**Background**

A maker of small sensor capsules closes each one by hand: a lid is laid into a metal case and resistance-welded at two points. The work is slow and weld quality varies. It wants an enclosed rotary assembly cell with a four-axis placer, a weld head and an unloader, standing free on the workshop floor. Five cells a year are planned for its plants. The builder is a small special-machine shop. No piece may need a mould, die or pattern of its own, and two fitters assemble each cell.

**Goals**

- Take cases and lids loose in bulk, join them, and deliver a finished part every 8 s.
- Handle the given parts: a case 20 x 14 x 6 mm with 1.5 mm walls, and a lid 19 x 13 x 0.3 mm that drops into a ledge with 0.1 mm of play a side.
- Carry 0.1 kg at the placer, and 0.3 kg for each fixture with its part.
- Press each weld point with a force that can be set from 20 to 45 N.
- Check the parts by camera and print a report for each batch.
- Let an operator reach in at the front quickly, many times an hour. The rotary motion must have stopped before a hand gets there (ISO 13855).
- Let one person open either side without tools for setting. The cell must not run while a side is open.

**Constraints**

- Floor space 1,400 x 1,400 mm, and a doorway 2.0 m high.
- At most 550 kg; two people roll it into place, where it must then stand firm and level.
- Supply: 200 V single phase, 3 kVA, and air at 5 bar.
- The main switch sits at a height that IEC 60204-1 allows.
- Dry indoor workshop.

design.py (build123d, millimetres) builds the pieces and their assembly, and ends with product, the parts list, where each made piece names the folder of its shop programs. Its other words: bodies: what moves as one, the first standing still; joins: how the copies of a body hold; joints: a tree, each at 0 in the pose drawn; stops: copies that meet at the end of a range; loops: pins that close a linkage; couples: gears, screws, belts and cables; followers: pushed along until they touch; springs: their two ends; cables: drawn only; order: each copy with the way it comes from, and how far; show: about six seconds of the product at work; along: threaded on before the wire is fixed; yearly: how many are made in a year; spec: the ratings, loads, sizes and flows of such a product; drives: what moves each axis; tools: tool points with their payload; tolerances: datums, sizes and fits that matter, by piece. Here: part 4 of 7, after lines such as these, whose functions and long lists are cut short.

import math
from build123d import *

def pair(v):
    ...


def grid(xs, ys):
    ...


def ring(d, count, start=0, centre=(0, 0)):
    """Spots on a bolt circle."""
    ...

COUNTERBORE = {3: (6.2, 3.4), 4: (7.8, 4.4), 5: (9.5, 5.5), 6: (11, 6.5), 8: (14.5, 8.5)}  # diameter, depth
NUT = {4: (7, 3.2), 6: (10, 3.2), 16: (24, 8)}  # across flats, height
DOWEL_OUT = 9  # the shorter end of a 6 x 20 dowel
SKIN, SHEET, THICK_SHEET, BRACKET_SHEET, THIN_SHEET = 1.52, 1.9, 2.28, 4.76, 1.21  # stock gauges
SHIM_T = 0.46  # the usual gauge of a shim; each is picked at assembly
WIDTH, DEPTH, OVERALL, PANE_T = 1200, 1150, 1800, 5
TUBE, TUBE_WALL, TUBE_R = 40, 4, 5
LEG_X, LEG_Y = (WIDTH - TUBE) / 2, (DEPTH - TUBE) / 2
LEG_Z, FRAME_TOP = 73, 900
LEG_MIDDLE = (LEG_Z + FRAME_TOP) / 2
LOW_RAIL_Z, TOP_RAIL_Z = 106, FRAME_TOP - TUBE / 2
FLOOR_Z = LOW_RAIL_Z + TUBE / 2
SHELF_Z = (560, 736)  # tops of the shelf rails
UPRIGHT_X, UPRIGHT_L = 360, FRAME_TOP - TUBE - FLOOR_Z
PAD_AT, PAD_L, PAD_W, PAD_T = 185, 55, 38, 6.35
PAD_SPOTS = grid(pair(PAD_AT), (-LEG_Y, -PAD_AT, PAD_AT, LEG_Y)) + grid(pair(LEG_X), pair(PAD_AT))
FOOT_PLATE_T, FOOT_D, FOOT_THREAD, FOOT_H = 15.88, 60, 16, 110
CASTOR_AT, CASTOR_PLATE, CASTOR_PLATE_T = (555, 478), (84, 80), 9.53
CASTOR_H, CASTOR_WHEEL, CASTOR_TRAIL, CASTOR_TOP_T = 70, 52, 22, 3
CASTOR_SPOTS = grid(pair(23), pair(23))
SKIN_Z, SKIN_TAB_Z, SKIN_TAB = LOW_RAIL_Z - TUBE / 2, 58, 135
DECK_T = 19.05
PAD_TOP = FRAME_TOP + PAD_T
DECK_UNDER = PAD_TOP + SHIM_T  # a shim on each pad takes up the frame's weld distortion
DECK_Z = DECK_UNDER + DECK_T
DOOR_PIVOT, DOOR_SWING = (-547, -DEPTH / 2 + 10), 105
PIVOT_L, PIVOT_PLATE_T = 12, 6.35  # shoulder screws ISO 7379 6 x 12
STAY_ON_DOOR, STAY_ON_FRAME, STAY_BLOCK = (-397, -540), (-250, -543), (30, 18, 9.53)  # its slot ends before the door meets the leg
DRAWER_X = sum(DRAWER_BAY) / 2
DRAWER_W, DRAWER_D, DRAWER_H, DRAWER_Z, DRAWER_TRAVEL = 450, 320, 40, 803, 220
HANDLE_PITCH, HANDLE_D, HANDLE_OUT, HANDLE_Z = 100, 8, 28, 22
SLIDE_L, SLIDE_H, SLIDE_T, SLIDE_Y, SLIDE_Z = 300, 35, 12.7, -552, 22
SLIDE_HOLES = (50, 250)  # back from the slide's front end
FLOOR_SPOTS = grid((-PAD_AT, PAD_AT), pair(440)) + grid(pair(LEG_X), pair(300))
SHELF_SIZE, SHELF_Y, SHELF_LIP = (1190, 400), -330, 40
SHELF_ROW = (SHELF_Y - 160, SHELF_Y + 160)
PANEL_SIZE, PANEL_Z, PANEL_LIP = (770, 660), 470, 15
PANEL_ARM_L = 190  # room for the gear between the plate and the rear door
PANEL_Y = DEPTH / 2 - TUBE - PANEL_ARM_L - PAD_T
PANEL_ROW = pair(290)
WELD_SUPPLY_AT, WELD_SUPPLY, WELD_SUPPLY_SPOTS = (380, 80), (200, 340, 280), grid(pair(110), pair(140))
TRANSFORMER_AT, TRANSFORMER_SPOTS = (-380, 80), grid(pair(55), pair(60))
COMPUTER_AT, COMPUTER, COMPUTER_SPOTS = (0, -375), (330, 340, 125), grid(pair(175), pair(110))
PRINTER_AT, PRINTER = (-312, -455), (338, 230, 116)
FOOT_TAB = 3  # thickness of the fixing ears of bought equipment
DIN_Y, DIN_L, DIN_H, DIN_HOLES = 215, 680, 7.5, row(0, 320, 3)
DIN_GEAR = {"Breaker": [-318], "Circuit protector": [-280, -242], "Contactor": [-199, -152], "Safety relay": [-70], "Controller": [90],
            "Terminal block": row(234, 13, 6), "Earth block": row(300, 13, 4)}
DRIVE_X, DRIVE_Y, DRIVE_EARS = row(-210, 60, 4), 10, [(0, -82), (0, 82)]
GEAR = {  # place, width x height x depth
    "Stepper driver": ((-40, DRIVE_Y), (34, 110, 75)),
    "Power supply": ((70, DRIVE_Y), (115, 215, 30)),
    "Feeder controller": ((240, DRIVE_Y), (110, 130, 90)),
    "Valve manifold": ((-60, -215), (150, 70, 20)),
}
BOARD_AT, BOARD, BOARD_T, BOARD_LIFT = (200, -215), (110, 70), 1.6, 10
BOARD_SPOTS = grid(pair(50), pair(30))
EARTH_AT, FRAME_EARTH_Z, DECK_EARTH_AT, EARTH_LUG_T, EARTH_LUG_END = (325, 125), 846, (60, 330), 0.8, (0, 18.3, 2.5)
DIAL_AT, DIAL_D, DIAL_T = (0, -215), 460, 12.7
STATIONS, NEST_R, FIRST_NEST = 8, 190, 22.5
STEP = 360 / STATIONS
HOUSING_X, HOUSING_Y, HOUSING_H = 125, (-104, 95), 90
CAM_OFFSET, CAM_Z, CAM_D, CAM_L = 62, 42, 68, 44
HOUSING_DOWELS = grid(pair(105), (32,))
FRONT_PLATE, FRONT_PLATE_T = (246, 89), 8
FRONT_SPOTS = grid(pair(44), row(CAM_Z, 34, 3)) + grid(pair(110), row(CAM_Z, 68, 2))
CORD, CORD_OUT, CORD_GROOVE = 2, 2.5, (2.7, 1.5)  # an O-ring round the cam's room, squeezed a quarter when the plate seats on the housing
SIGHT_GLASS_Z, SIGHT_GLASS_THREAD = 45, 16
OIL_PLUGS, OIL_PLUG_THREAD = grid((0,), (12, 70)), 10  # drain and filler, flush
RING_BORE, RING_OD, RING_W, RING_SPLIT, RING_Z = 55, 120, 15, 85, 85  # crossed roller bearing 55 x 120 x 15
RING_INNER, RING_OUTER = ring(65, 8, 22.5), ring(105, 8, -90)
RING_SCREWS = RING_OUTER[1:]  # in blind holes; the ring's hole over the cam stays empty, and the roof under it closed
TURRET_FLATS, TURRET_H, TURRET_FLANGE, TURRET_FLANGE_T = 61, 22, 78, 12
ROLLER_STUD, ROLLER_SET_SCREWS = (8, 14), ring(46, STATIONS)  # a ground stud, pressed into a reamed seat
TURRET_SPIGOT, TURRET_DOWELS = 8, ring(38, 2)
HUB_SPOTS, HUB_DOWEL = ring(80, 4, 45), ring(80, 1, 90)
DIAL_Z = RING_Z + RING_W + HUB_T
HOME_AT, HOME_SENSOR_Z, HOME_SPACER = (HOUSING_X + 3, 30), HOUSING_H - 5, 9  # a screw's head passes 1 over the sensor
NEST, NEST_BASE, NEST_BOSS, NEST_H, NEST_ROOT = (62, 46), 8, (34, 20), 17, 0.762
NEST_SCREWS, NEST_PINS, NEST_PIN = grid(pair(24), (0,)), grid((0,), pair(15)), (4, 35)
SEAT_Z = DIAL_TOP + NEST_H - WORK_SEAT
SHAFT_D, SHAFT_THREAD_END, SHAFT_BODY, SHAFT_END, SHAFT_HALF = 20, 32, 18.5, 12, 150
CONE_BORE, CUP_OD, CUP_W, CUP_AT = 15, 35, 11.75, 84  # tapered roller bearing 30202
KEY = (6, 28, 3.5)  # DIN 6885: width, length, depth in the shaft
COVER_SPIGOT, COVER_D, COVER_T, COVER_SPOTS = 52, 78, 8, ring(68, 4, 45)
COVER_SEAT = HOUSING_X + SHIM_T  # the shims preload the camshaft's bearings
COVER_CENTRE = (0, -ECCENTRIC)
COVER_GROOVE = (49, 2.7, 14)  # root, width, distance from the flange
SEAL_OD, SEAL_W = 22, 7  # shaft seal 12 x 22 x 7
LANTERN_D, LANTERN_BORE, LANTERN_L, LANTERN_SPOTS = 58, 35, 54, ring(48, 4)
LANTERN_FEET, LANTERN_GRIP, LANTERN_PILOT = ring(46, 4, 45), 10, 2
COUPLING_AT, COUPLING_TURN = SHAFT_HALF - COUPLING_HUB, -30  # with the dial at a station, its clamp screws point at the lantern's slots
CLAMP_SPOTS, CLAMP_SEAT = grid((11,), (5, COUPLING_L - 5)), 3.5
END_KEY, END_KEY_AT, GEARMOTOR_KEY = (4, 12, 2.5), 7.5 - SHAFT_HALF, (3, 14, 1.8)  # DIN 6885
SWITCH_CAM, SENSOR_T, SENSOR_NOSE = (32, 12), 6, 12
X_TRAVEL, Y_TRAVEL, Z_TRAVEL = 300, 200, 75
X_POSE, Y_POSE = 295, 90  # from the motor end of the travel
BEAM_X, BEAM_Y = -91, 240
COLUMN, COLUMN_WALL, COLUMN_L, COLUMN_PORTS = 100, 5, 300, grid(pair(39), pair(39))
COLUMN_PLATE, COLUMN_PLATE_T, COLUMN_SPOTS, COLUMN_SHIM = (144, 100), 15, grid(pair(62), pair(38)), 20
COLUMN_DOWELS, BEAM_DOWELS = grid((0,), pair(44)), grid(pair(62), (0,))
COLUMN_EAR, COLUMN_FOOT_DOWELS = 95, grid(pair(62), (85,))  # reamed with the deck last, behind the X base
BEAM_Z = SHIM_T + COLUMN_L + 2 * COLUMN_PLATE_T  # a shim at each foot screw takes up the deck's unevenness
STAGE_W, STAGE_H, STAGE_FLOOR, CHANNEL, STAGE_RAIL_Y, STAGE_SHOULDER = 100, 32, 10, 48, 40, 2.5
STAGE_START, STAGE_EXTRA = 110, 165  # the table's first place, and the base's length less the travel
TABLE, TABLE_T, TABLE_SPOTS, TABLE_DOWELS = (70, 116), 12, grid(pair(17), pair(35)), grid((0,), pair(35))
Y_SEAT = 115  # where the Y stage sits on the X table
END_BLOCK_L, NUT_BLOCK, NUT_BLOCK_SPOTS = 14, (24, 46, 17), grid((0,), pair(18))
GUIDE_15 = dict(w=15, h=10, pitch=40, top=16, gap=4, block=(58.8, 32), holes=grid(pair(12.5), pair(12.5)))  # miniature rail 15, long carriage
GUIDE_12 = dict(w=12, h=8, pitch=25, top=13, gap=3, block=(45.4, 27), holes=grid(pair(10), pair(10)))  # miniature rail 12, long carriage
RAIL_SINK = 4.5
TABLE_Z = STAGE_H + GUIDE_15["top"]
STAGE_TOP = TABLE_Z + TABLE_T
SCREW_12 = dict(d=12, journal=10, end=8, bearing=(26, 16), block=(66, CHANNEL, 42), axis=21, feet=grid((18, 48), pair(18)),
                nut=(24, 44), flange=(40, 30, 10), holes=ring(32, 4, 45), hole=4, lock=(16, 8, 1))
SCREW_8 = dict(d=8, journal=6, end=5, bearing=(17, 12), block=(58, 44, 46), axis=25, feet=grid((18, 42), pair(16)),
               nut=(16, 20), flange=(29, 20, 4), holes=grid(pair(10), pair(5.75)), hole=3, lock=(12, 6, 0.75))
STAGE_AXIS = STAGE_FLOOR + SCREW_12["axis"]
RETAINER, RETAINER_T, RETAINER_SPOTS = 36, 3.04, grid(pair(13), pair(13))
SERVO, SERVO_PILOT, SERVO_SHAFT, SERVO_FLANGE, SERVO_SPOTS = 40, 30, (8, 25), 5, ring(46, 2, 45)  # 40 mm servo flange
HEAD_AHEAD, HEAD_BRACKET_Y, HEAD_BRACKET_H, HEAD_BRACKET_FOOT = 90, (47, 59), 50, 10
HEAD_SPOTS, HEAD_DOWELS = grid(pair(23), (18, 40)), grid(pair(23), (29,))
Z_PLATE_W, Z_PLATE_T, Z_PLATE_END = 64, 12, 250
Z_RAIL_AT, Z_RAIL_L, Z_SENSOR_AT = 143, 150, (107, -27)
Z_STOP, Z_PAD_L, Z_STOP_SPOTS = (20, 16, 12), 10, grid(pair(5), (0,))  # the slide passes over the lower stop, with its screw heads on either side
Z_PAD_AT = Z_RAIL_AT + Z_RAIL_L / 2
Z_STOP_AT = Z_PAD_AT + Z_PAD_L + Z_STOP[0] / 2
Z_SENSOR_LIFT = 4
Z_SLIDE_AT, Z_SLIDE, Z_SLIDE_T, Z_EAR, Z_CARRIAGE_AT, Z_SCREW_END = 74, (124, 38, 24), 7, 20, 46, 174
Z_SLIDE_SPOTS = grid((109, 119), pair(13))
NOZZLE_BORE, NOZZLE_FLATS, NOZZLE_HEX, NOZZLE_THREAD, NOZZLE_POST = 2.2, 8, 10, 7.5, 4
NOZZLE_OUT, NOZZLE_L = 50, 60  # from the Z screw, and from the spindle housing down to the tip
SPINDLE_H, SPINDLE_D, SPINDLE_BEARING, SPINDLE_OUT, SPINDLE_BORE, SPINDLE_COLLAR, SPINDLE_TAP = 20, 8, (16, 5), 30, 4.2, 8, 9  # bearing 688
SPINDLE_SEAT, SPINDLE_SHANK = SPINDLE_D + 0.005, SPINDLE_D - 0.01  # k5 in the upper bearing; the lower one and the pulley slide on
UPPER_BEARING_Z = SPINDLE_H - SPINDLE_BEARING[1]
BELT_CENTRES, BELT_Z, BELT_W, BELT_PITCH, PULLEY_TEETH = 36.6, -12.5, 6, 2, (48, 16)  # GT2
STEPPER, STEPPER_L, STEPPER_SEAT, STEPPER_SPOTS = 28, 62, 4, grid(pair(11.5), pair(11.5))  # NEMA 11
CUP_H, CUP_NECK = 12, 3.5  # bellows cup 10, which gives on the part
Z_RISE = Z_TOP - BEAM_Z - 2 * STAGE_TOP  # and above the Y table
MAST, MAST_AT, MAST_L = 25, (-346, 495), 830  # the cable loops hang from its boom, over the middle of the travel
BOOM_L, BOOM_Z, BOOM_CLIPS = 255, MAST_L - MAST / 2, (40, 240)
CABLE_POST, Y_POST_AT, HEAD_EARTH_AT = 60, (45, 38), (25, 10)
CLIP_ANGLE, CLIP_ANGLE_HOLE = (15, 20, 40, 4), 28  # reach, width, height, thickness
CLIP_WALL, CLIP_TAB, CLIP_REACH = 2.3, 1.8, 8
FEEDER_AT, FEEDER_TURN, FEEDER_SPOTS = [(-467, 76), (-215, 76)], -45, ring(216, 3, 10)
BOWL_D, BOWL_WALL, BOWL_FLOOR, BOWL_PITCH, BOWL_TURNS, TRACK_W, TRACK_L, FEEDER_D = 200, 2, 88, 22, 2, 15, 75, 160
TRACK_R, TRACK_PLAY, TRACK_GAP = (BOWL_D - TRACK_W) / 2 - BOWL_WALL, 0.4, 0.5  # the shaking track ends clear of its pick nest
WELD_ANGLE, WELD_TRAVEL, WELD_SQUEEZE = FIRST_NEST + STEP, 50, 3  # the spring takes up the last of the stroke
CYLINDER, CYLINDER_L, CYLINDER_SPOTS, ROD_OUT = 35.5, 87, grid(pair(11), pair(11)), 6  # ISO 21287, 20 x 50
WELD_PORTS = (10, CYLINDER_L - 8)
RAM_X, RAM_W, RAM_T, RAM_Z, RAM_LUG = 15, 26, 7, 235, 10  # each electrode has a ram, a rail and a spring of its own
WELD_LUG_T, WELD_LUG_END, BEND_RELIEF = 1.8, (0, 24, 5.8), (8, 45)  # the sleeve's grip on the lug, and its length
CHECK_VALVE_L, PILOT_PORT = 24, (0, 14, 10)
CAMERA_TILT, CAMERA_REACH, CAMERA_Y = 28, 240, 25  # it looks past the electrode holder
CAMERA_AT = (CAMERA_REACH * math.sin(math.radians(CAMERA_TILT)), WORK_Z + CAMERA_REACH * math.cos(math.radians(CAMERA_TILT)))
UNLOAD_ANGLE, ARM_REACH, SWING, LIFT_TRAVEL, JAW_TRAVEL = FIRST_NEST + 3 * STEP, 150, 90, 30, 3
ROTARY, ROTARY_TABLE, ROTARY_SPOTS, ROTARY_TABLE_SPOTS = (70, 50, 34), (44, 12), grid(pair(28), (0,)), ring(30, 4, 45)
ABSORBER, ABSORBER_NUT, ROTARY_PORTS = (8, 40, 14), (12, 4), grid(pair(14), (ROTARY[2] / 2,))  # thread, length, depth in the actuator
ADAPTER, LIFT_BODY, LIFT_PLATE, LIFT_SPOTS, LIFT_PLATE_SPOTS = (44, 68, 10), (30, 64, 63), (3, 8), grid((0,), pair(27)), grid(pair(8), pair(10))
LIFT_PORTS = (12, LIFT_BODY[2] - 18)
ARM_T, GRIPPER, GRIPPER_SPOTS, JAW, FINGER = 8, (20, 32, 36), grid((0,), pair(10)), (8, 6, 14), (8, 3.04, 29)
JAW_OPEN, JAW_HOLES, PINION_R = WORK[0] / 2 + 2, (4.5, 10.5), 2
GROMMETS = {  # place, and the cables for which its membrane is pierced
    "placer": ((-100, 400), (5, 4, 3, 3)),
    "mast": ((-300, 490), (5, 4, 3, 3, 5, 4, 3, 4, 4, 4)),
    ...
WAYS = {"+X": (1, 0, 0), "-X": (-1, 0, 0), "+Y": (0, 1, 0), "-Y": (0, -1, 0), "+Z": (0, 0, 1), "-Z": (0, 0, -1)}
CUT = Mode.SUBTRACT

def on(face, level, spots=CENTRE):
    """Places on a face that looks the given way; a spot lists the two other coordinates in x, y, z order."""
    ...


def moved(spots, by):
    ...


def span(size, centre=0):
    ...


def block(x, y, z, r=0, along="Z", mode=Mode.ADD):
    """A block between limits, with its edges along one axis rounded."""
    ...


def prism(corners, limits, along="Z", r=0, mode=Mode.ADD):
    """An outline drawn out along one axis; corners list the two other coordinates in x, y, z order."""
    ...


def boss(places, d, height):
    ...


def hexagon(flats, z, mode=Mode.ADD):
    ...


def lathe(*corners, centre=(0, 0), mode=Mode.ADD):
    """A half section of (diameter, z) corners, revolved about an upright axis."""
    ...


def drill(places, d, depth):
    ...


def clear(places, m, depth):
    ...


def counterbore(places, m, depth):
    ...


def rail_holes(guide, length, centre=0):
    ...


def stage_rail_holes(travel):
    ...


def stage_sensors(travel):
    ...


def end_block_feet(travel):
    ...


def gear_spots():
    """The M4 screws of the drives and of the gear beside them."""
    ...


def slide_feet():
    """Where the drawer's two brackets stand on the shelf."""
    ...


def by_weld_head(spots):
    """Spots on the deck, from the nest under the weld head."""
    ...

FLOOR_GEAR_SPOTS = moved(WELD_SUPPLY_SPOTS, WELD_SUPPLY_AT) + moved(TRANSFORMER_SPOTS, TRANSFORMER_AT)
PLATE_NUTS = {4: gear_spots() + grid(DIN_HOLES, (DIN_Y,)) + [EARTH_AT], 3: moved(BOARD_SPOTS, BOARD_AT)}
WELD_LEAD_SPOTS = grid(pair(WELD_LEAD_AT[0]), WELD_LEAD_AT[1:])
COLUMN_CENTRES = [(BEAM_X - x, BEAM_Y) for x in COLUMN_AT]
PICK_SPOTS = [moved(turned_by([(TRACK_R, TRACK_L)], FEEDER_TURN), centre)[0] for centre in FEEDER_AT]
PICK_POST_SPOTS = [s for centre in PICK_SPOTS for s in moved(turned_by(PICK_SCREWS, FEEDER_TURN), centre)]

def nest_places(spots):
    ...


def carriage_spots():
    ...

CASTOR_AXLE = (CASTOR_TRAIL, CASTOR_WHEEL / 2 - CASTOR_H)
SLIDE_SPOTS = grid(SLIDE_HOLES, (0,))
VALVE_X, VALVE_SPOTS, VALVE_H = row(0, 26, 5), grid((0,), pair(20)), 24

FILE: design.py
def make_stepper():
    with BuildPart() as motor:
        block(span(STEPPER), span(STEPPER), (-STEPPER_L, 0))
        chamfer(motor.edges().filter_by(Axis.Z), 1.5)
        boss(on("+Z", 0), 22, 2)
        lathe((0, -40), (14.2, -40), (14.2, -8), (5.1, -8), (5.1, 2), (0, 2), mode=CUT)
        drill(on("+Z", 0, STEPPER_SPOTS), 2.5, 4.5)
    return motor.part


def make_stepper_rotor():
    with BuildPart() as rotor:
        lathe((0, -39.9), (14, -39.9), (14, -8.1), (5, -8.1), (5, 20), (0, 20))
    return rotor.part


def pulley_tip(teeth):
    return teeth * BELT_PITCH / math.pi - 0.5


def make_pulley(teeth, hole, hub, top):
    """Hangs under z = 0, with a set screw in its hub."""
    tip, (low, high) = pulley_tip(teeth), span(BELT_W + 1, BELT_Z)
    with BuildPart() as pulley:
        lathe((hole, low - 0.5), (tip + 3, low - 0.5), (tip + 3, low), (tip, low), (tip, high), (tip + 3, high), (tip + 3, high + 0.5), (hub, high + 0.5),
              (hub, -3), (hole + 2.5, -3), (hole + 2.5, top), (hole, top))
        drill(on("+Z", high, ring(tip - 0.3, teeth, 180 / teeth)), 1.1, high - low)
        drill(on("+X", hub / 2, [(0, -5.7)]), 3, hub / 2)
    return pulley.part


def make_timing_belt():  # teeth left off
    with BuildPart() as belt:
        for grow, mode in ((0.7, Mode.ADD), (0, CUT)):
            big, small = [pulley_tip(teeth) / 2 + grow for teeth in PULLEY_TEETH]
            lean = math.asin((big - small) / BELT_CENTRES)
            a, b = (big * math.cos(lean), -big * math.sin(lean)), (small * math.cos(lean), -BELT_CENTRES - small * math.sin(lean))
            with BuildSketch():
                with BuildLine():
                    Line(a, b)
                    ThreePointArc(b, (0, -BELT_CENTRES - small), (-b[0], b[1]))
                    Line((-b[0], b[1]), (-a[0], a[1]))
                    ThreePointArc((-a[0], a[1]), (0, big), a)
                make_face()
            extrude(amount=BELT_W / 2, both=True, mode=mode)
    return belt.part


def make_rotary_union():
    with BuildPart() as union:
        hexagon(10, (0, 5))
        lathe((0, -4), (5, -4), (5, 5), (11, 5), (11, 20), (8, 20), (8, 23), (0, 23))
        drill(on("+Z", 23), 2.5, 27)
    return union.part


def make_vacuum_cup():
    """Hangs from z = 0; its neck is drawn free, and is stretched over the nozzle's post."""
    outside = [(6, -CUP_NECK), (9.2, -5.9), (9.2, -6.4), (6.4, -8.8), (10, -CUP_H)]
    with BuildPart() as cup:
        lathe((NOZZLE_POST - 0.3, -CUP_NECK), (NOZZLE_POST - 0.3, 0), (6, 0), *outside, *[(d - 1.6, z) for d, z in outside[:0:-1]])
    return cup.part


# ================================================================ bought: air drives, camera and feeders
def make_weld_cylinder():
    """Stands on its nose, at z = 0."""
    with BuildPart() as case:
        block(span(CYLINDER), span(CYLINDER), (0, CYLINDER_L), 4)
        lathe((0, 0), (10.1, 0), (10.1, 14), (20.1, 14), (20.1, 76), (0, 76), mode=CUT)
        drill(on("-Z", 0, CYLINDER_SPOTS), 5, 10)
        drill(on("+Y", CYLINDER / 2, [(0, WELD_PORTS[0])]), 5, 5)
        boss(on("+Y", CYLINDER / 2, [(0, WELD_PORTS[1])]), 10, 14)  # speed controller
        block((CYLINDER / 2 - 4, CYLINDER / 2), span(5), (0, CYLINDER_L), mode=CUT)  # groove for the reed switches
    return case.part


def make_weld_piston():
    with BuildPart() as rod:
        lathe((0, -ROD_OUT), (10, -ROD_OUT), (10, 14 + WELD_TRAVEL), (20, 14 + WELD_TRAVEL), (20, 76), (0, 76))
        drill(on("-Z", -ROD_OUT), 6, 12)
    return rod.part


def make_cable_lug(m, width, t, end):
    """A ring terminal, whose wire leaves its barrel at the given point."""
    with BuildPart() as lug:
        block(span(width), (-width / 2, width + 3), (0, t), width / 4)
        boss(on("+Y", width, [(0, end[2])]), 2 * end[2] - 0.2, end[1] - width)
        drill(on("+Z", t), m + 0.3, t)
    return lug.part


def make_bend_relief():  # drawn free; it is stretched over the lug's barrel
    (grip, length), barrel = BEND_RELIEF, 2 * WELD_LUG_END[2] - 0.4
    with BuildPart() as boot:
        lathe((barrel, -grip), (barrel + 3, -grip), (barrel + 3, 5), (12, length - grip), (10.2, length - grip), (10.2, 0), (barrel, 0))
    return boot.part


def make_pilot_check_valve():
    with BuildPart() as valve:
        hexagon(10, (0, 4))
        lathe((0, -4), (5, -4), (5, 4), (12, 4), (12, 16), (10, 16), (10, CHECK_VALVE_L), (0, CHECK_VALVE_L))
        boss(on("+Y", 0, [(0, PILOT_PORT[2])]), 8, PILOT_PORT[1])
    return valve.part


def make_camera():
    with BuildPart() as camera:
        block(span(29), span(29), span(42), 2)
        block(span(20), (14.5, CAMERA_Y), span(36))
        lathe((0, -54), (18, -54), (18, -66), (44, -66), (44, -56), (28, -56), (28, -21), (0, -21))  # C-mount lens and ring light
        boss(on("+Z", 21), 11, 12)
        drill(on("+Y", CAMERA_Y, grid((0,), pair(12))), 3, 7)
    return camera.part


def make_rotary_actuator():
    w, d, h = ROTARY
    with BuildPart() as case:
        block(span(w), span(d), (0, h), 2)
        lathe((0, 6), (30.1, 6), (30.1, h - 6), (20.1, h - 6), (20.1, h), (0, h), mode=CUT)
        counterbore(on("+Z", h, ROTARY_SPOTS), 5, h)
        boss(on("-X", -w / 2, ROTARY_PORTS), 10, 14)  # speed controllers
        drill(on("+X", w / 2, ROTARY_PORTS), ABSORBER[0], ABSORBER[2] + 5)
    return case.part


def make_shock_absorber():  # the rack that meets its rod is not drawn
    """The actuator's face is z = 0; screwing it in or out sets the end of the swing."""
    d, length, depth = ABSORBER
    with BuildPart() as absorber:
        lathe((0, -depth - 4), (2.5, -depth - 4), (2.5, -depth), (d - 1, -depth), (d, 0.5 - depth), (d, length - depth), (0, length - depth))
        block(span(1.2), span(d), (length - depth - 1.5, length - depth), mode=CUT)
    return absorber.part


def make_rotary_table():
    h, (d, t) = ROTARY[2], ROTARY_TABLE
    with BuildPart() as table:
        lathe((0, 6.1), (30, 6.1), (30, h - 6.1), (20, h - 6.1), (20, h + 0.5), (d, h + 0.5), (d, h + t), (0, h + t))
        drill(on("+Z", h + t, ROTARY_TABLE_SPOTS), 4, 8)
    return table.part


LIFT_RODS = grid((0,), pair(16))


def make_lift_cylinder():
    w, d, h = LIFT_BODY
    with BuildPart() as case:
        block(span(w), span(d), (0, h), 2)
        lathe((0, 8), (16.1, 8), (16.1, 16 + LIFT_TRAVEL), (8.1, 16 + LIFT_TRAVEL), (8.1, h), (0, h), mode=CUT)
        drill(on("+Z", h, LIFT_RODS), 8.1, h)
        clear(on("+Z", h, LIFT_SPOTS), 5, h)
        drill(on("-X", -w / 2, [(0, LIFT_PORTS[0])]), 5, 5)
        boss(on("-X", -w / 2, [(0, LIFT_PORTS[1])]), 10, 14)  # speed controller
    return case.part


def make_lift_plate():
    """Drawn raised."""
    low = LIFT_BODY[2] + LIFT_PLATE[0] + LIFT_TRAVEL
    with BuildPart() as plate:
        block(span(LIFT_BODY[0]), span(44), (low, low + LIFT_PLATE[1]), 2)
        lathe((0, 8 + LIFT_TRAVEL), (16, 8 + LIFT_TRAVEL), (16, 16 + LIFT_TRAVEL), (8, 16 + LIFT_TRAVEL), (8, low), (0, low))
        boss(on("-Z", low, LIFT_RODS), 8, LIFT_BODY[2])
        drill(on("+Z", low + LIFT_PLATE[1], LIFT_PLATE_SPOTS), 4, LIFT_PLATE[1])
    return plate.part


def make_gripper():
    w, d, h = GRIPPER
    with BuildPart() as case:
        block(span(w), span(d), (-h, 0), 2)
        block(span(JAW[0] + 4.1), span(2 * JAW_OPEN), (2 - h, 6.1 - h), mode=CUT)
        block(span(JAW[0] + 0.1), span(2 * JAW_OPEN), (-h, 12.1 - h), mode=CUT)
        lathe((0, 12 - h), (3.1, 12 - h), (3.1, 15 - h), (6.1, 15 - h), (6.1, 18.2 - h), (0, 18.2 - h), mode=CUT)
        drill(on("+Z", 0, GRIPPER_SPOTS), 4, 9)
        boss(on("-X", -w / 2, grid(pair(7), (-14,))), 8, 10)  # air ports
    return case.part


def make_gripper_jaw():
    h = GRIPPER[2]
    with BuildPart() as jaw:
        block(span(JAW[0]), (JAW_OPEN - JAW[1], JAW_OPEN), (-h - JAW[2], 2.05 - h))
        block(span(JAW[0] + 4), (JAW_TRAVEL, JAW_OPEN), (2.05 - h, 6.05 - h))
        prism([(JAW_OPEN, 6 - h), (JAW_OPEN, 12 - h), (-JAW[1], 12 - h), (-JAW[1], 7.5 - h), (JAW_OPEN - 2, 7.5 - h), (JAW_OPEN - 2, 6 - h)], (PINION_R + 0.1, JAW[0] / 2), "X")  # its rack
        drill(on("+Y", JAW_OPEN, grid((0,), [-h - z for z in JAW_HOLES])), 3, JAW[1])
    return jaw.part


def make_gripper_pinion():
    h = GRIPPER[2]
    with BuildPart() as pinion:
        lathe((0, 7.5 - h), (2 * PINION_R, 7.5 - h), (2 * PINION_R, 12 - h), (3, 12 - h), (3, 15.1 - h), (6, 15.1 - h), (6, 18.1 - h), (0, 18.1 - h))
    return pinion.part


def make_feeder_drive():
    d = FEEDER_D
    with BuildPart() as drive:
        lathe((0, 0), (d - 4, 0), (d - 4, 10), (d - 12, 10), (d - 12, 18), (d, 18), (d, BOWL_FLOOR - 10), (d - 16, BOWL_FLOOR), (0, BOWL_FLOOR))
        for x, y in FEEDER_SPOTS:
            with BuildSketch() as foot:
                SlotCenterPoint((x / 2, y / 2), (x, y), 18)
            extrude(foot.sketch, amount=6)
        clear(on("+Z", 6, FEEDER_SPOTS), 5, 6)
    return drive.part


def make_feeder_bowl(part):  # the wipers that turn each part right way up are left off
    """A spiral track climbs the wall, and leaves it along y by a covered outlet that is cut for its part."""
    seat, inside, end = SEAT_Z, BOWL_D - 2 * BOWL_WALL, TRACK_L - part[0] / 2 - TRACK_GAP
    start, r = seat - BOWL_TURNS * BOWL_PITCH, TRACK_R
    with BuildPart() as bowl:
        lathe((0, BOWL_FLOOR), (BOWL_D, BOWL_FLOOR), (BOWL_D, seat + 10), (inside, seat + 10), (inside, start - 1), (inside - 2 * TRACK_W - 2, start - 1), (0, start + 12))
        with BuildLine() as spiral:
            Helix(BOWL_PITCH, BOWL_TURNS * BOWL_PITCH, r, (0, 0, start))
        with BuildSketch(Plane.XZ) as track:
            with Locations((r + BOWL_WALL / 4, start - 1.6)):
                Rectangle(TRACK_W + BOWL_WALL / 2, 3)
        sweep(track.sketch, path=spiral.line, is_frenet=True)
        block(span(TRACK_W + 3, r), (-1, end), (seat - 4, seat + part[2] + 2))
        block(span(part[1] + TRACK_PLAY, r), (-1, end), (seat, seat + part[2] + TRACK_PLAY / 2), mode=CUT)
    return bowl.part


# ================================================================ assembly
PLACES, BODIES, JOINS = {}, {"frame": []}, []


class Bench:
    """Notes where each copy goes, on which body, and the way it comes in."""

    def __init__(self, at=Location(), body="frame"):
        self.at, self.body, self.steps = at, body, []

    def point(self, x=0, y=0, z=0):
        return [round(v, 3) for v in (self.at * Pos(x, y, z)).position]

    def way(self, face, place=Location()):
        turn = self.at * place
        return [round(v, 5) for v in (turn * Pos(WAYS[face])).position - turn.position]

    def copy(self, piece, place=Location(), body=None):
        PLACES.setdefault(piece, []).append(self.at * place)
        name = f"{piece}-{len(PLACES[piece])}"
        BODIES.setdefault(body or self.body, []).append(name)
        return name

    def step(self, names, face="+Z", travel=150, place=Location()):
        self.steps.append({"put": names, "from": self.way(face, place), "travel": travel})
        return names

    def put(self, piece, places=(Location(),), face="+Z", travel=150, body=None, **joins):
        """Copies that all come from one side; joins name what each is pressed, glued or welded to."""
        names = self.step([self.copy(piece, place, body) for place in places], face, travel)
        JOINS.extend([name, other, kind] for kind, others in joins.items() for name in names for other in others)
        return names

    def insert(self, piece, places, travel=None, body=None, face="+Z", **joins):
        """Copies that each come along an axis of their own, as screws do."""
        travel = travel or int(piece.rpartition("x")[2]) + 10
        names = [self.copy(piece, place, body) for place in places]
        ways = [self.way(face, place) for place in places]
        for way in [w for k, w in enumerate(ways) if w not in ways[:k]]:
            self.steps.append({"put": [n for n, w in zip(names, ways) if w == way], "from": way, "travel": travel})
        JOINS.extend([name, other, kind] for kind, others in joins.items() for name in names for other in others)
        return names

    def unit(self, parts, place=Location(), face="+Z", travel=150):
        """The parts of one bought unit, each with its body."""
        return self.step([self.copy(piece, place, body) for piece, body in parts.items()], face, travel)

    def take(self, name, other, face="+Z", travel=300, place=Location()):
        self.steps.append({"group": name, "steps": other.steps})
        self.step(["@" + name], face, travel, place)

    def slide_in(self, name, other, lift):
        """A sheet that comes from the right between the rails, and is then lowered."""
        self.steps += [{"group": name, "steps": other.steps}, {"put": ["@" + name], "path": [[0, 0, lift], [WIDTH + 50, 0, 0]]}]

    def earth(self, place, body=None):
        """A ring terminal under a screw of its own, on a spot that is masked from the coat."""
        self.insert("Earth lug", [place], 10, body)
        self.insert("Button screw M4x8", [place * Pos(0, 0, EARTH_LUG_T)], body=body)

    def earth_stud(self, inside):
        """The same on the inside of a skin, under a nut."""
        self.insert("Button screw M4x8", within(inside, on("-Z", -SKIN)))
        self.insert("Earth lug", [inside], 20)
        self.insert("Earth nut", [inside * Pos(0, 0, EARTH_LUG_T)], 20)


def aimed(origin, x, z):
    return Location(Plane(origin, WAYS[x], WAYS[z]))


def at(x=0, y=0, z=0, turn=0):
    return [Pos(x, y, z) * Rot(0, 0, turn)]


def within(frame, places):
    return [frame * place for place in places]


def build_frame():
    b = Bench()
    legs = {(x, y): b.put("Rear leg" if y > 0 else "Leg", [aimed((x, y, LEG_MIDDLE), "+Z", "+X" if x > 0 else "-X")])[0] for x, y in grid(pair(LEG_X), pair(LEG_Y))}
    rails = {}
    for x in pair(LEG_X):
        ends, side, turn = [legs[x, y] for y in pair(LEG_Y)], "+X" if x > 0 else "-X", math.copysign(90, x)
        rails[x, "low"] = b.put("Side bottom rail", at(x, 0, LOW_RAIL_Z, turn), side, 60, weld=ends)
        rails[x] = b.put("Side top rail", at(x, 0, TOP_RAIL_Z, turn), side, 60, weld=ends)
        b.put("Shelf rail", [at(x, 0, z - TUBE / 2, 90)[0] for z in SHELF_Z], side, 60, weld=ends)
    for y, name, side in ((-LEG_Y, "Front", "-Y"), (LEG_Y, "Rear", "+Y")):
        ends = [legs[x, y] for x in pair(LEG_X)]
        for key, level, z, nut_z in (((y, "low"), "bottom", LOW_RAIL_Z, FLOOR_Z - TUBE_WALL - PIVOT_PLATE_T), (y, "top", TOP_RAIL_Z, FRAME_TOP - TUBE + TUBE_WALL)):
            bar = Bench() if name == "Front" else b
            rails[key] = bar.put(f"{name} {level} rail", at(0, y, z), side, 60, weld=ends)
            if name == "Front":
                bar.put("Pivot nut", at(*DOOR_PIVOT, nut_z), "-X", 40, weld=rails[key])
                b.take(f"front {level} rail", bar, side, 60)
    b.put("Stay block", at(*STAY_ON_FRAME, FLOOR_Z), "+Z", 20, weld=rails[-LEG_Y, "low"])
    for x in pair(UPRIGHT_X):
        upright = b.put("Upright", [aimed((x, LEG_Y, FLOOR_Z + UPRIGHT_L / 2), "+Z", "-Y")], "+Y", 60, weld=rails[LEG_Y] + rails[LEG_Y, "low"])
        for z in PANEL_ROW:
            arm = b.put("Plate arm", at(x, PANEL_Y + PAD_T + PANEL_ARM_L / 2, PANEL_Z + z, 90), "-Y", 30, weld=upright)
            b.put("Arm pad", on("-Y", PANEL_Y + PAD_T, [(x, PANEL_Z + z)]), "-Y", 20, weld=arm)
    for x in pair(PAD_AT):
        b.put("Floor bearer", at(x, 0, LOW_RAIL_Z, 90), "-Z", 80, weld=rails[-LEG_Y, "low"] + rails[LEG_Y, "low"])
        rails[x] = b.put("Deck bearer", at(x, 0, TOP_RAIL_Z, 90), "+Z", 60, weld=rails[-LEG_Y] + rails[LEG_Y])
    for x, y in PAD_SPOTS:
        across = abs(y) == LEG_Y
        b.put("Deck pad", at(x, y, FRAME_TOP, 0 if across else 90), "+Z", 20, weld=rails[y if across else x])
    for (x, y), leg in legs.items():
        b.put("Corner pad", at(x, y, FRAME_TOP), "+Z", 20, weld=[leg])
        b.put("Foot plate", at(x, y, LEG_Z - FOOT_PLATE_T), "-Z", 30, weld=[leg])
        b.put("Castor plate", at(math.copysign(CASTOR_AT[0], x), math.copysign(CASTOR_AT[1], y), SKIN_Z - CASTOR_PLATE_T), "-Z", 40, weld=rails[x, "low"])
    return b


def fit_feet(b):
    for x, y in grid(pair(CASTOR_AT[0]), pair(CASTOR_AT[1])):
        seat = Pos(x, y, SKIN_Z - CASTOR_PLATE_T) * Rot(0, 0, 0 if x > 0 else 180)
        b.step([b.copy("Castor fork", seat), b.copy("Castor wheel", seat * on("+Y", 0, [CASTOR_AXLE])[0])], "-Z", 40)
        b.insert("Cap screw M6x12", within(seat, on("-Z", -CASTOR_TOP_T, CASTOR_SPOTS)), 70)
    for k, (x, y) in enumerate(grid(pair(LEG_X), pair(LEG_Y)), 1):
        foot = Bench(Pos(x, y, 0))
        foot.put("Levelling foot")
        foot.put("Foot nut", at(z=LEG_Z - FOOT_PLATE_T - NUT[FOOT_THREAD][1]), "+Z", 80)
        b.take(f"foot {k}", foot, "-Z", 70)


GEAR_FACE = on("+Y", PANEL_Y, [(0, PANEL_Z)])[0]


def build_electrical_plate():
    b = Bench(GEAR_FACE)
    plate = b.put("Electrical plate", at(z=-THICK_SHEET))
    for m, spots in PLATE_NUTS.items():
        b.insert(f"Clinch nut M{m}", on("-Z", -THICK_SHEET, spots), 10, press=plate)
    rail = b.put("DIN rail", at(0, DIN_Y), travel=30)
    b.insert("Thread-locked screw M4x6", on("+Z", 1, grid(DIN_HOLES, (DIN_Y,))))
    for name, xs in DIN_GEAR.items():
        b.put(name, on("+Z", 0, grid(xs, (DIN_Y,))), snap=rail)
    b.earth(at(*EARTH_AT, 0, 180)[0])
    b.put("Servo drive", on("+Z", 0, grid(DRIVE_X, (DRIVE_Y,))))
    for name, (spot, _) in GEAR.items():
        b.put(name, at(*spot))
    b.insert("Cap screw M4x8", on("+Z", FOOT_TAB, gear_spots()), 150)
    spot, size = GEAR["Valve manifold"]
    valves = moved(grid(VALVE_X, (0,)), spot)
    b.put("Solenoid valve", on("+Z", size[2], valves[:-1]))
    b.put("Vacuum ejector", on("+Z", size[2], valves[-1:]))
    b.insert("Cap screw M3x30", on("+Z", size[2] + VALVE_H, [s for v in valves for s in moved(VALVE_SPOTS, v)]))
    b.insert("Standoff", on("+Z", 0, moved(BOARD_SPOTS, BOARD_AT)), 20)
    b.put("Valve board", at(*BOARD_AT, BOARD_LIFT))
    b.insert("Cap screw M3x6", on("+Z", BOARD_LIFT + BOARD_T, moved(BOARD_SPOTS, BOARD_AT)))
    return b


def build_drawer():
    b = Bench(Pos(DRAWER_X, SHEET - DEPTH / 2, DRAWER_Z), "drawer")
    pan = b.put("Drawer")
    b.put("Drawer bush", on("+Y", DRAWER_D, [(0, SLIDE_Z)]), "+Y", 15, snap=pan)
    grip = Bench(b.at * on("-Y", 0)[0], "drawer")
    grip.put("Drawer front", travel=20)
    grip.put("Bow handle", at(0, HANDLE_Z, SHEET), travel=20)
    grip.insert("Button screw M4x10", on("-Z", -SKIN, grid(span(HANDLE_PITCH), (HANDLE_Z,))))
    b.steps += grip.steps
    start, out = SLIDE_Y + DEPTH / 2 - SHEET, DRAWER_W / 2 + SLIDE_T
    for side, inward, turn in ((-1, "+X", 180), (1, "-X", 0)):
        seat, outward = aimed((side * out, start, SLIDE_Z), "+Y", inward), "+X" if side > 0 else "-X"
        b.unit({"Slide channel": "frame", "Slide runner": "drawer"}, seat, outward, 30)
        b.insert("Thread-locked screw M4x6", within(seat, on("+Z", SLIDE_T + SKIN, SLIDE_SPOTS)))
        b.put("Slide bracket", at(side * out, start + sum(SLIDE_HOLES) / 2, SHELF_Z[1] + SHEET - DRAWER_Z, turn), outward, 30, "frame")
        b.insert("Thread-locked screw M4x6", within(seat, on("-Z", -SHEET, SLIDE_SPOTS)), body="frame")
    b.put("Keyboard", at(0, 100, SKIN), travel=60, rests=["Drawer-1"])
    return b


def clinched(piece, place, underside, spots):
    """A sheet with its nuts pressed in from below."""
    b = Bench()
    sheet = b.put(piece, [place])
    b.insert("Clinch nut M4", on("-Z", underside, spots), 10, press=sheet)
    return b


def fill_base(b):
    floor = FLOOR_Z + SHEET
    b.slide_in("floor", clinched("Floor", Pos(0, 0, FLOOR_Z), FLOOR_Z, FLOOR_GEAR_SPOTS), 5)
    b.insert("Button screw M4x8", on("+Z", floor, FLOOR_SPOTS))
    b.take("electrical plate", build_electrical_plate(), "-Y", 1200)
    b.insert("Button screw M6x10", within(GEAR_FACE, on("-Z", -THICK_SHEET, grid(pair(UPRIGHT_X), PANEL_ROW))))
    b.earth(on("-Y", DEPTH / 2 - TUBE, [(UPRIGHT_X, FRAME_EARTH_Z)])[0] * Rot(0, 0, 90))
    b.put("Weld supply", at(*WELD_SUPPLY_AT, floor), travel=800)
    b.put("Transformer", at(*TRANSFORMER_AT, floor), travel=800)
    b.insert("Cap screw M4x8", on("+Z", floor + FOOT_TAB, FLOOR_GEAR_SPOTS))
    for name, z, nuts in zip(("Computer shelf", "Printer shelf"), SHELF_Z, (moved(COMPUTER_SPOTS, COMPUTER_AT), slide_feet())):
        b.slide_in(name.lower(), clinched(name, Pos(0, 0, z + SHEET) * FLIP, z, nuts), SHELF_LIP + 5)
        b.insert("Button screw M4x8", on("+Z", z + SHEET, grid(pair(LEG_X), SHELF_ROW)))
        if name == "Computer shelf":
            b.put("Computer", at(*COMPUTER_AT, z + SHEET), "-Y", 400)
            b.insert("Cap screw M4x8", on("+Z", z + SHEET + FOOT_TAB, moved(COMPUTER_SPOTS, COMPUTER_AT)))
    b.take("drawer", build_drawer(), "-Y", 350)
    b.insert("Cap screw M4x8", on("+Z", SHELF_Z[1] + 2 * SHEET, slide_feet()))
    b.put("Printer", at(*PRINTER_AT, SHELF_Z[1] + SHEET), "-Y", 260, rests=["Printer shelf-1"])
    b.put("Levelling shim", on("+Z", PAD_TOP, PAD_SPOTS), travel=20)
    deck = Bench()
    deck.put("Deck", at(z=DECK_UNDER))
    for name, (place, _) in GROMMETS.items():
        deck.put(name.capitalize() + " grommet", at(*place, DECK_Z), travel=30, snap=["Deck-1"])
    deck.put("Weld lead grommet", on("+Z", DECK_Z, by_weld_head(WELD_LEAD_SPOTS)), travel=30, snap=["Deck-1"])
    deck.put("Anvil shim", [WELD], travel=20)
    deck.put("Anvil", [WELD * Pos(0, 0, SHIM_T)])
    deck.put("Cable mast", at(*MAST_AT, DECK_Z))
    deck.insert("Cap screw M8x35", within(WELD, on("-Z", -DECK_T)) + on("-Z", DECK_UNDER, [MAST_AT]))
    deck.put("Pick post", [at(*spot, DECK_Z, FEEDER_TURN)[0] for spot in PICK_SPOTS])
    deck.insert("Cap screw M5x30", on("-Z", DECK_UNDER, PICK_POST_SPOTS))
    deck.earth(on("-Z", DECK_UNDER, [DECK_EARTH_AT])[0])
    b.take("deck", deck)
    b.insert("Countersunk screw M8x30", on("+Z", DECK_Z, PAD_SPOTS))  # each holds in pad and tube together


INDEXER = Pos(*DIAL_AT, DECK_Z)
CAM_FRAME = INDEXER * aimed((0, -CAM_OFFSET, CAM_Z), "+Y", "+X")
FLIP, TURNED = Rot(180, 0, 0), Rot(0, 180, 0)


def build_turret():
    b = Bench(INDEXER, "dial")
    b.put("Turret", at(z=CAM_Z))
    b.insert("Cam follower", [Pos(0, 0, CAM_Z) * Rot(0, 0, k * STEP - 90) * on("+X", TURRET_FLATS / 2)[0] for k in range(STATIONS)], 20, press=["Turret-1"])
    b.insert("Set screw M4x6", on("-Z", CAM_Z - ROLLER_STUD[0] / 2 - 6, ROLLER_SET_SCREWS))
    b.put("Dowel 6x20", on("+Z", RING_Z + TURRET_SPIGOT - 9, TURRET_DOWELS), travel=30, press=["Turret-1"])
    b.unit({"Crossed roller outer": "frame", "Crossed roller inner": "dial"}, Pos(0, 0, RING_Z), travel=30)
    b.put("Dial hub", at(z=RING_Z + RING_W), travel=30)
    b.insert("Cap screw M5x30", on("+Z", DIAL_Z - COUNTERBORE[5][1], RING_INNER))
    b.put("Dowel 6x20", on("+Z", DIAL_Z - 10, HUB_DOWEL), travel=30, press=["Dial hub-1"])
    return b

def build_indexer():
    b = Bench(INDEXER)
    b.put("Indexer housing")
    b.put("Dowel 6x20", on("+Z", -10, HOUSING_DOWELS), "-Z", 30, press=["Indexer housing-1"])
    b.take("turret", build_turret(), travel=100)
    b.insert("Cap screw M5x20", on("+Z", RING_Z + RING_W - COUNTERBORE[5][1], RING_SCREWS), 35)
    cam, shaft = Bench(CAM_FRAME, "camshaft"), Bench(CAM_FRAME, "camshaft")
    cam.put("Globoidal cam", face="-X", travel=100)
    shaft.put("Camshaft")
    shaft.put("Cam key", at(SHAFT_D / 2 - KEY[2]), "+X", 20, press=["Camshaft-1"])  # tight in a P9 keyway, drawn at its nominal size
    shaft.insert("Cam lock nut", on("-Z", -CAM_L / 2), 140)
    cam.take("camshaft", shaft, "-Z", 300)
    cam.insert("Cam lock nut", on("+Z", CAM_L / 2), 140)
    for name, end, face in (("Bearing cover", Location(), "+Z"), ("Drive cover", TURNED, "-Z")):
        cam.put("Bearing cone", [end * Pos(0, 0, CUP_AT)], face, 80, press=["Camshaft-1"])
        cover = Bench(CAM_FRAME * end * Pos(0, 0, COVER_SEAT))
        seat = cover.put(name)
        cover.put("Cover shim", at(*COVER_CENTRE, -SHIM_T), "-Z", 60)
        cover.put("Bearing cup", at(z=CUP_AT - COVER_SEAT), "-Z", 30, press=seat)
        cover.put("Shaft seal", at(z=COVER_T - SEAL_W), "+Z", 60, press=seat)
        cover.put("O-ring", at(*COVER_CENTRE, -COVER_GROOVE[2] - COVER_GROOVE[1] / 2), "-Z", 40)
        cam.take(name.lower(), cover, face, 80)
        cam.insert("Cap screw M4x16", within(end, on("+Z", COVER_SEAT + COVER_T, moved(COVER_SPOTS, COVER_CENTRE))), 60, "frame")
    outside = COVER_SEAT + COVER_T
    cam.put("Switch cam", at(z=outside + 1), travel=30)
    cam.insert("Set screw M4x6", on("-Y", -SHAFT_END / 2 - 6, [(0, outside + 1 + SWITCH_CAM[1] / 2)]))
    sensor = Pos(0, SWITCH_CAM[0] / 2 + 1.5 + SENSOR_NOSE, outside) * Rot(0, 0, 180)
    fit_sensor(cam, sensor, "frame")
    cam.put("Coupling key", at(SHAFT_END / 2 - END_KEY[2], 0, END_KEY_AT), "+X", 20, press=["Camshaft-1"])  # as tight as the cam's key
    hubs = TURNED * at(z=COUPLING_AT, turn=COUPLING_TURN)[0]
    coupling = cam.put("Cam coupling", [hubs], "-Z", 60, clamp=["Camshaft-1"])
    lantern = TURNED * Pos(0, 0, outside)
    cam.put("Motor lantern", [lantern], "-Z", 60, "frame")
    cam.insert("Cap screw M4x16", within(lantern, on("+Z", LANTERN_GRIP, LANTERN_FEET)), 60, "frame")
    motor = cam.unit({"Dial gearmotor": "frame", "Dial gearmotor shaft": "camshaft"}, Pos(0, 0, -outside - LANTERN_L), "-Z", 50)
    JOINS.append([coupling[0], motor[1], "clamp"])
    cam.insert("Cap screw M4x12", on("-Z", -outside - LANTERN_L - 6, LANTERN_SPOTS), body="frame")
    cam.insert("Cap screw M3x10", within(hubs, on("+X", CLAMP_SEAT, CLAMP_SPOTS)), 45)
    b.steps += cam.steps
    plate = Bench(INDEXER * on("-Y", HOUSING_Y[0])[0])
    plate.put("Housing plate")
    plate.put("Housing seal", at(0, CAM_Z, CORD_GROOVE[1] / 2), "-Z", 20)
    b.take("housing plate", plate, "-Y", 20)
    front = HOUSING_Y[0] - FRONT_PLATE_T
    b.insert("Cap screw M4x16", on("-Y", front, FRONT_SPOTS))
    b.insert("Sight glass", on("-Y", front, [(0, SIGHT_GLASS_Z)]), 20)
    b.insert("Oil plug", on("-Y", front, OIL_PLUGS), 20)  # gear oil stands up to the sight glass and is not drawn
    fit_sensor(b, on("+X", HOUSING_X, [(HOME_AT[1], HOME_SENSOR_Z)])[0])
    return b


def fit_sensor(b, place, body=None, screw="Cap screw M3x12"):
    b.insert("Proximity sensor", [place], 20, body)
    b.insert(screw, [place * Pos(0, 0, SENSOR_T)], body=body)


def fit_clip(b, piece, place, body=None):
    b.insert(piece, [place], 30, body)
    b.insert("Button screw M6x10", [place * Pos(0, 0, CLIP_TAB)], body=body)


def fit_cable_post(b, clip, place, body):
    """Its clip stands upright, and takes the loop from above."""
    top = place * Pos(0, 0, CABLE_POST)
    b.insert("Cable post", [place], 30, body)
    b.insert("Clip angle", [top], 30, body)
    b.insert("Button screw M6x10", [top * Pos(0, 0, CLIP_ANGLE[3])], 50, body)
    fit_clip(b, clip, top * on("+X", CLIP_ANGLE[0], [(0, CLIP_ANGLE_HOLE)])[0], body)


def build_dial():
    b = Bench(INDEXER * Pos(0, 0, DIAL_Z), "dial")
    b.put("Dial")
    b.put("Home spacer", on("-Z", 0, [HOME_AT]), "-Z", 20)
    b.insert("Cap screw M5x16", on("-Z", -HOME_SPACER, [HOME_AT]))
    seats = [Rot(0, 0, FIRST_NEST + k * STEP - 90) * Pos(0, NEST_R, DIAL_T) for k in range(STATIONS)]
    for name, spot in zip(("Nest pin", "Nest diamond pin"), NEST_PINS):
        b.put(name, [seat * Pos(*spot, -8) for seat in seats], travel=20, press=["Dial-1"])
    b.put("Nest", seats, travel=40)
    b.insert("Cap screw M4x16", on("+Z", DIAL_T + NEST_BASE, nest_places(NEST_SCREWS)))
    return b


def along_screw(x, z, face="+X"):
    return on(face, x, [(0, z)])


def start_screw(frame, screw, height, name, nut_x, fixed, turning, moving):
    """A ball screw with its nut, for a motor block that stands at that height."""
    b, axis = Bench(frame, fixed), height + screw["axis"]
    shaft, _ = b.step([b.copy(name + " ball screw", along_screw(screw["block"][0], axis)[0], turning), b.copy(name + " ball nut", along_screw(nut_x, axis)[0], moving)])
    return b, shaft


def support_screw(b, screw, height, shaft, turning, names):
    """Slides the motor block with its bearing pair on to the screw, and locks it there."""
    mount, plate, outer, inner, buffer, lock = names
    end, length, axis, width = Bench(b.at, b.body), screw["block"][0], height + screw["axis"], screw["bearing"][1]
    end.put(mount, at(z=height))
    rings = end.unit({outer: b.body, inner: turning}, along_screw(length - width, axis)[0], "+X", 30)
    held = end.put(plate, along_screw(length, axis), "+X", 20)
    end.insert("Cap screw M3x10", on("+X", length + RETAINER_T, moved(RETAINER_SPOTS, (0, axis))))
    end.put(buffer, along_screw(length + RETAINER_T, axis), "+X", 20, glue=held)
    b.take(turning + " support", end, "-X", 90)
    JOINS.append([rings[1], shaft, "press"])  # a transition fit, which the lock nut clamps
    b.insert(lock, along_screw(length - width, axis, "-X"), 60, turning)


def fit_servo(b, axis, coupling, stator, rotor, shaft, turning):
    joint = b.put(coupling, along_screw(SERVO_SHAFT[1] - 12, axis), "-X", 50, turning, clamp=[shaft])
    motor = b.unit({stator: b.body, rotor: turning}, along_screw(0, axis)[0], "-X", 40)
    JOINS.append([joint[0], motor[1], "clamp"])
    b.insert("Cap screw M4x12", within(along_screw(0, axis)[0], on("-Z", -SERVO_FLANGE, SERVO_SPOTS)))


def build_stage(axis, frame, travel, pose, fixed):
    """One ball screw stage: base, rails, screw, servo and table."""
    b, moving, turning = Bench(frame, fixed), axis.lower() + " carriage", axis.lower() + " screw"
    x, end, half = STAGE_START + pose, STAGE_EXTRA + travel, NUT_BLOCK[0] / 2
    b.put(axis + " base")
    holes = stage_rail_holes(travel)
    for y in pair(STAGE_RAIL_Y):
        b.put(axis + " rail", at(STAGE_START + travel / 2, y, STAGE_H), travel=30)
        b.insert("Cap screw M3x12", on("+Z", STAGE_H + GUIDE_15["h"] - RAIL_SINK, grid(holes, (y,))))
        b.put("Carriage 15", at(x, y, STAGE_H), "+X", end - x + 40, moving)
    drive, shaft = start_screw(frame, SCREW_12, STAGE_FLOOR, axis, x - half, fixed, turning, moving)
    drive.put("Nut block", at(x, 0, STAGE_AXIS), "+X", end - x + 30, moving)
    drive.insert("Cap screw M4x20", on("-X", x - half - SCREW_12["flange"][2], moved(SCREW_12["holes"], (0, STAGE_AXIS))), body=moving)
    support_screw(drive, SCREW_12, STAGE_FLOOR, shaft, turning, ("Motor block", "Retainer", "Thrust pair outer", "Thrust pair inner", "Buffer", "Screw lock nut"))
    tail = Bench(frame, fixed)
    seat = tail.put("End block", at(end - END_BLOCK_L / 2, 0, STAGE_FLOOR))
    tail.put("Buffer", along_screw(end - END_BLOCK_L, STAGE_AXIS, "-X"), "-X", 20, glue=seat)
    drive.take(axis.lower() + " end block", tail, "+X", 50)
    rings = drive.unit({"Tail bearing outer": fixed, "Tail bearing inner": turning}, along_screw(end - 10, STAGE_AXIS)[0], "+X", 20)
    JOINS.append([rings[1], shaft, "press"])  # a transition fit, which the circlip secures
    drive.put("Circlip", along_screw(end - 3, STAGE_AXIS), "+X", 10, turning, snap=[shaft])
    b.take(axis.lower() + " screw set", drive, travel=60)
    b.insert("Cap screw M4x12", on("-Z", COUNTERBORE[4][1], SCREW_12["feet"] + end_block_feet(travel)))
    fit_servo(b, STAGE_AXIS, "Servo coupling", "Servo stator", "Servo rotor", shaft, turning)
    for place in on("-Y", -STAGE_W / 2, stage_sensors(travel)):
        fit_sensor(b, place)
    b.put("Nut shim", at(x, 0, TABLE_Z - SHIM_T), travel=30, body=moving)
    table = b.put("Stage table", at(x, 0, TABLE_Z), travel=30, body=moving)
    b.put("Dowel 6x20", on("+Z", STAGE_TOP - 11, moved(TABLE_DOWELS, (x, 0))), travel=30, body=moving, press=table)
    b.insert("Cap screw M3x10", on("+Z", TABLE_Z + 6.5, moved(carriage_spots(), (x, 0))), body=moving)
    b.insert("Cap screw M5x16", on("+Z", STAGE_TOP - COUNTERBORE[5][1], moved(NUT_BLOCK_SPOTS, (x, 0))), body=moving)
    return b


X_STAGE = Pos(BEAM_X, BEAM_Y, DECK_Z + BEAM_Z) * Rot(0, 0, 180)
X_TABLE = X_STAGE * Pos(STAGE_START + X_POSE, 0, STAGE_TOP)
Y_STAGE = X_TABLE * Rot(0, 0, 90) * Pos(-Y_SEAT, 0, 0)
Y_TABLE = Y_STAGE * Pos(STAGE_START + Y_POSE, 0, STAGE_TOP)
Z_STAGE = Y_TABLE * aimed((HEAD_AHEAD, HEAD_BRACKET_Y[1] + Z_PLATE_T, Z_RISE), "-Z", "+Y")
SPINDLE = Z_STAGE * aimed((Z_SLIDE_AT + Z_SLIDE[0], 0, SCREW_8["axis"] + NOZZLE_OUT), "+Z", "-X")


def build_spindle():
    """Each ring is pressed by its own face, so that no force passes through the balls. The pulley takes up the end play before its screw is set."""
    b, shaft = Bench(SPINDLE, "z slide"), Bench(SPINDLE, "nozzle")
    bearing = {"Spindle bearing outer": "z slide", "Spindle bearing inner": "nozzle"}
    housing, = b.put("Spindle housing")
    lower, _ = b.unit(bearing, face="-Z", travel=20)
    spindle, = shaft.put("Spindle")
    upper, inner = shaft.unit(bearing, Pos(0, 0, UPPER_BEARING_Z), "-Z", 60)  # the spindle stands with its collar on the anvil
    b.take("spindle with bearing", shaft, travel=60)  # the press sleeve passes over the collar
    JOINS.extend([[lower, housing, "press"], [inner, spindle, "press"], [upper, housing, "press"]])
    motor = Pos(0, -BELT_CENTRES, 0)
    b.unit({"Stepper": "z slide", "Stepper rotor": "stepper rotor"}, motor * Pos(0, 0, STEPPER_SEAT) * FLIP, travel=30)
    b.insert("Cap screw M2.5x8", within(motor, on("-Z", 0, STEPPER_SPOTS)))
    for name, place, d, body in (("Spindle pulley", Location(), SPINDLE_SHANK, "nozzle"), ("Stepper pulley", motor, 5, "stepper rotor")):
        b.put(name, [place], "-Z", 40, body)
        b.insert("Set screw M3x4", within(place, on("+X", d / 2 + 4, [(0, -5.7)])), body=body)
    b.steps.append({"put": [b.copy("Timing belt", Pos(0, 0, BELT_Z))], "in_place": "wound"})  # endless: it is slipped over the flanges while the stepper is still loose
    b.insert("Rotary union", at(z=SPINDLE_H + SPINDLE_COLLAR), 20, "nozzle")  # its upper half stands still with the hose
    b.put("Nozzle", at(z=-SPINDLE_OUT), "-Z", 20, "nozzle")
    b.put("Vacuum cup", at(z=CUP_H - NOZZLE_L), "-Z", 15, "nozzle", press=["Nozzle-1"])
    return b


def build_z_stage():
    b, top = Bench(Z_STAGE, "y carriage"), GUIDE_12["top"]
    b.put("Z plate")
    b.put("Z rail", at(Z_RAIL_AT), travel=20)
    b.insert("Cap screw M3x10", on("+Z", GUIDE_12["h"] - RAIL_SINK, grid(rail_holes(GUIDE_12, Z_RAIL_L, Z_RAIL_AT), (0,))))
    b.put("Carriage 12", at(Z_SLIDE_AT + Z_CARRIAGE_AT), "+X", 140, "z slide")
    stop = Bench(Z_STAGE, "y carriage")
    seat = stop.put("Z stop block", at(Z_STOP_AT))
    stop.put("Z stop pad", at(Z_PAD_AT), "-X", 20, glue=seat)
    b.take("z stop", stop, "+X", 40)
    b.insert("Cap screw M4x14", on("-Z", COUNTERBORE[4][1] - Z_PLATE_T, moved(Z_STOP_SPOTS, (Z_STOP_AT, 0))))
    b.put("Sensor spacer", at(*Z_SENSOR_AT), travel=20)
    fit_sensor(b, Pos(*Z_SENSOR_AT, Z_SENSOR_LIFT), screw="Cap screw M3x16")
    drive, shaft = start_screw(Z_STAGE, SCREW_8, 0, "Z", Z_SLIDE_AT, "y carriage", "z screw", "z slide")
    slide = Bench(Z_STAGE * Pos(Z_SLIDE_AT, 0, top), "z slide")
    slide.put("Z slide")
    slide.take("spindle", build_spindle(), travel=30)
    slide.insert("Cap screw M4x16", on("-Z", 0, Z_SLIDE_SPOTS))
    drive.take("z slide", slide, "+X", 120)
    drive.insert("Cap screw M3x10", on("-X", Z_SLIDE_AT - SCREW_8["flange"][2], moved(SCREW_8["holes"], (0, SCREW_8["axis"]))), body="z slide")
    support_screw(drive, SCREW_8, 0, shaft, "z screw", ("Z motor block", "Z retainer", "Z thrust pair outer", "Z thrust pair inner", "Z buffer", "Z screw lock nut"))
    b.take("z screw set", drive, travel=40)
    b.insert("Cap screw M4x14", on("-Z", COUNTERBORE[4][1] - Z_PLATE_T, SCREW_8["feet"]))
    b.insert("Cap screw M3x10", on("+Z", top + Z_SLIDE_T, moved(GUIDE_12["holes"], (Z_SLIDE_AT + Z_CARRIAGE_AT, 0))), body="z slide")
    fit_servo(b, SCREW_8["axis"], "Z servo coupling", "Z servo stator", "Z servo rotor", shaft, "z screw")
    return b


def fit_placer(b):
    for k, (x, y) in enumerate(COLUMN_CENTRES, 1):
        column = Bench(Pos(x, y, DECK_Z + SHIM_T + COLUMN_PLATE_T))
        tube = column.put("Column")
        column.insert("Dowel 6x20", on("-Z", DOWEL_OUT, COLUMN_DOWELS) + on("+Z", COLUMN_L - DOWEL_OUT, COLUMN_DOWELS), press=tube)
        column.put("Column foot", at(z=-COLUMN_PLATE_T), "-Z", 30)
        plate = column.put("Column plate", at(z=COLUMN_L), travel=30)
        for end in (FLIP, Pos(0, 0, COLUMN_L)):
            column.insert("Cap screw M8x25", within(end, on("+Z", COLUMN_PLATE_T - COUNTERBORE[8][1], COLUMN_PORTS)))
        column.insert("Dowel 6x20", on("+Z", COLUMN_L + COLUMN_PLATE_T + DOWEL_OUT - 20, BEAM_DOWELS), press=plate)
        b.put("Column shim", on("+Z", DECK_Z, moved(COLUMN_SPOTS, (x, y))), travel=20)
        b.take(f"column {k}", column)
        b.insert("Cap screw M6x25", on("+Z", DECK_Z + SHIM_T + COLUMN_PLATE_T, moved(COLUMN_SPOTS, (x, y))))
    b.take("x stage", build_stage("X", X_STAGE, X_TRAVEL, X_POSE, "frame"))
    b.insert("Cap screw M6x25", on("-Z", DECK_Z + BEAM_Z - COLUMN_PLATE_T, [s for c in COLUMN_CENTRES for s in moved(COLUMN_SPOTS, c)]))
    for k, centre in enumerate(COLUMN_CENTRES, 1):
        b.put("Dowel 6x20", on("+Z", DECK_Z - DOWEL_OUT, moved(COLUMN_FOOT_DOWELS, centre)), travel=40, press=[f"Column foot-{k}"])
    b.take("y stage", build_stage("Y", Y_STAGE, Y_TRAVEL, Y_POSE, "x carriage"))
    b.insert("Cap screw M5x16", within(X_TABLE, on("+Z", STAGE_FLOOR - COUNTERBORE[5][1], TABLE_SPOTS)), 70, "x carriage")
    b.put("Head bracket", [Y_TABLE], body="y carriage")
    b.insert("Cap screw M5x20", within(Y_TABLE, on("+Z", HEAD_BRACKET_FOOT, TABLE_SPOTS)), body="y carriage")
    b.take("z stage", build_z_stage(), travel=400)
    b.insert("Cap screw M5x20", within(Y_TABLE, on("-Y", HEAD_BRACKET_Y[0], moved(HEAD_SPOTS, (HEAD_AHEAD, 0)))), body="y carriage")
    b.put("Dowel 6x20", within(Y_TABLE, on("+Y", HEAD_BRACKET_Y[1] - 10, moved(HEAD_DOWELS, (HEAD_AHEAD, 0)))), "-X", 30, "y carriage", press=["Z plate-1"])
    fit_cable_post(b, "Cable clip", Y_STAGE * at(*Y_POST_AT, STAGE_H, 180)[0], "x carriage")
    fit_cable_post(b, "Head clip", Y_TABLE * Pos(0, 0, HEAD_BRACKET_FOOT), "y carriage")
    b.earth(Y_TABLE * at(*HEAD_EARTH_AT, HEAD_BRACKET_FOOT, -90)[0], body="y carriage")
    boom = Bench(Pos(MAST_AT[0], MAST_AT[1] - MAST / 2, DECK_Z + BOOM_Z))
    boom.put("Cable boom")
    for clip, y in zip(("Mast clip", "Head clip"), BOOM_CLIPS):
        fit_clip(boom, clip, on("+X", MAST / 2, [(-y, 0)])[0] * Rot(0, 0, 90))
    b.take("cable boom", boom, travel=60)
    b.insert("Cap screw M8x40", within(boom.at, on("+Y", MAST)))


WELD = INDEXER * Rot(0, 0, WELD_ANGLE - 90) * Pos(0, NEST_R, 0)
CAMERA = WELD * Pos(CAMERA_AT[0], 0, CAMERA_AT[1]) * Rot(0, CAMERA_TILT, 0)
RAMS = {"right ram": RAM_X, "left ram": -RAM_X}
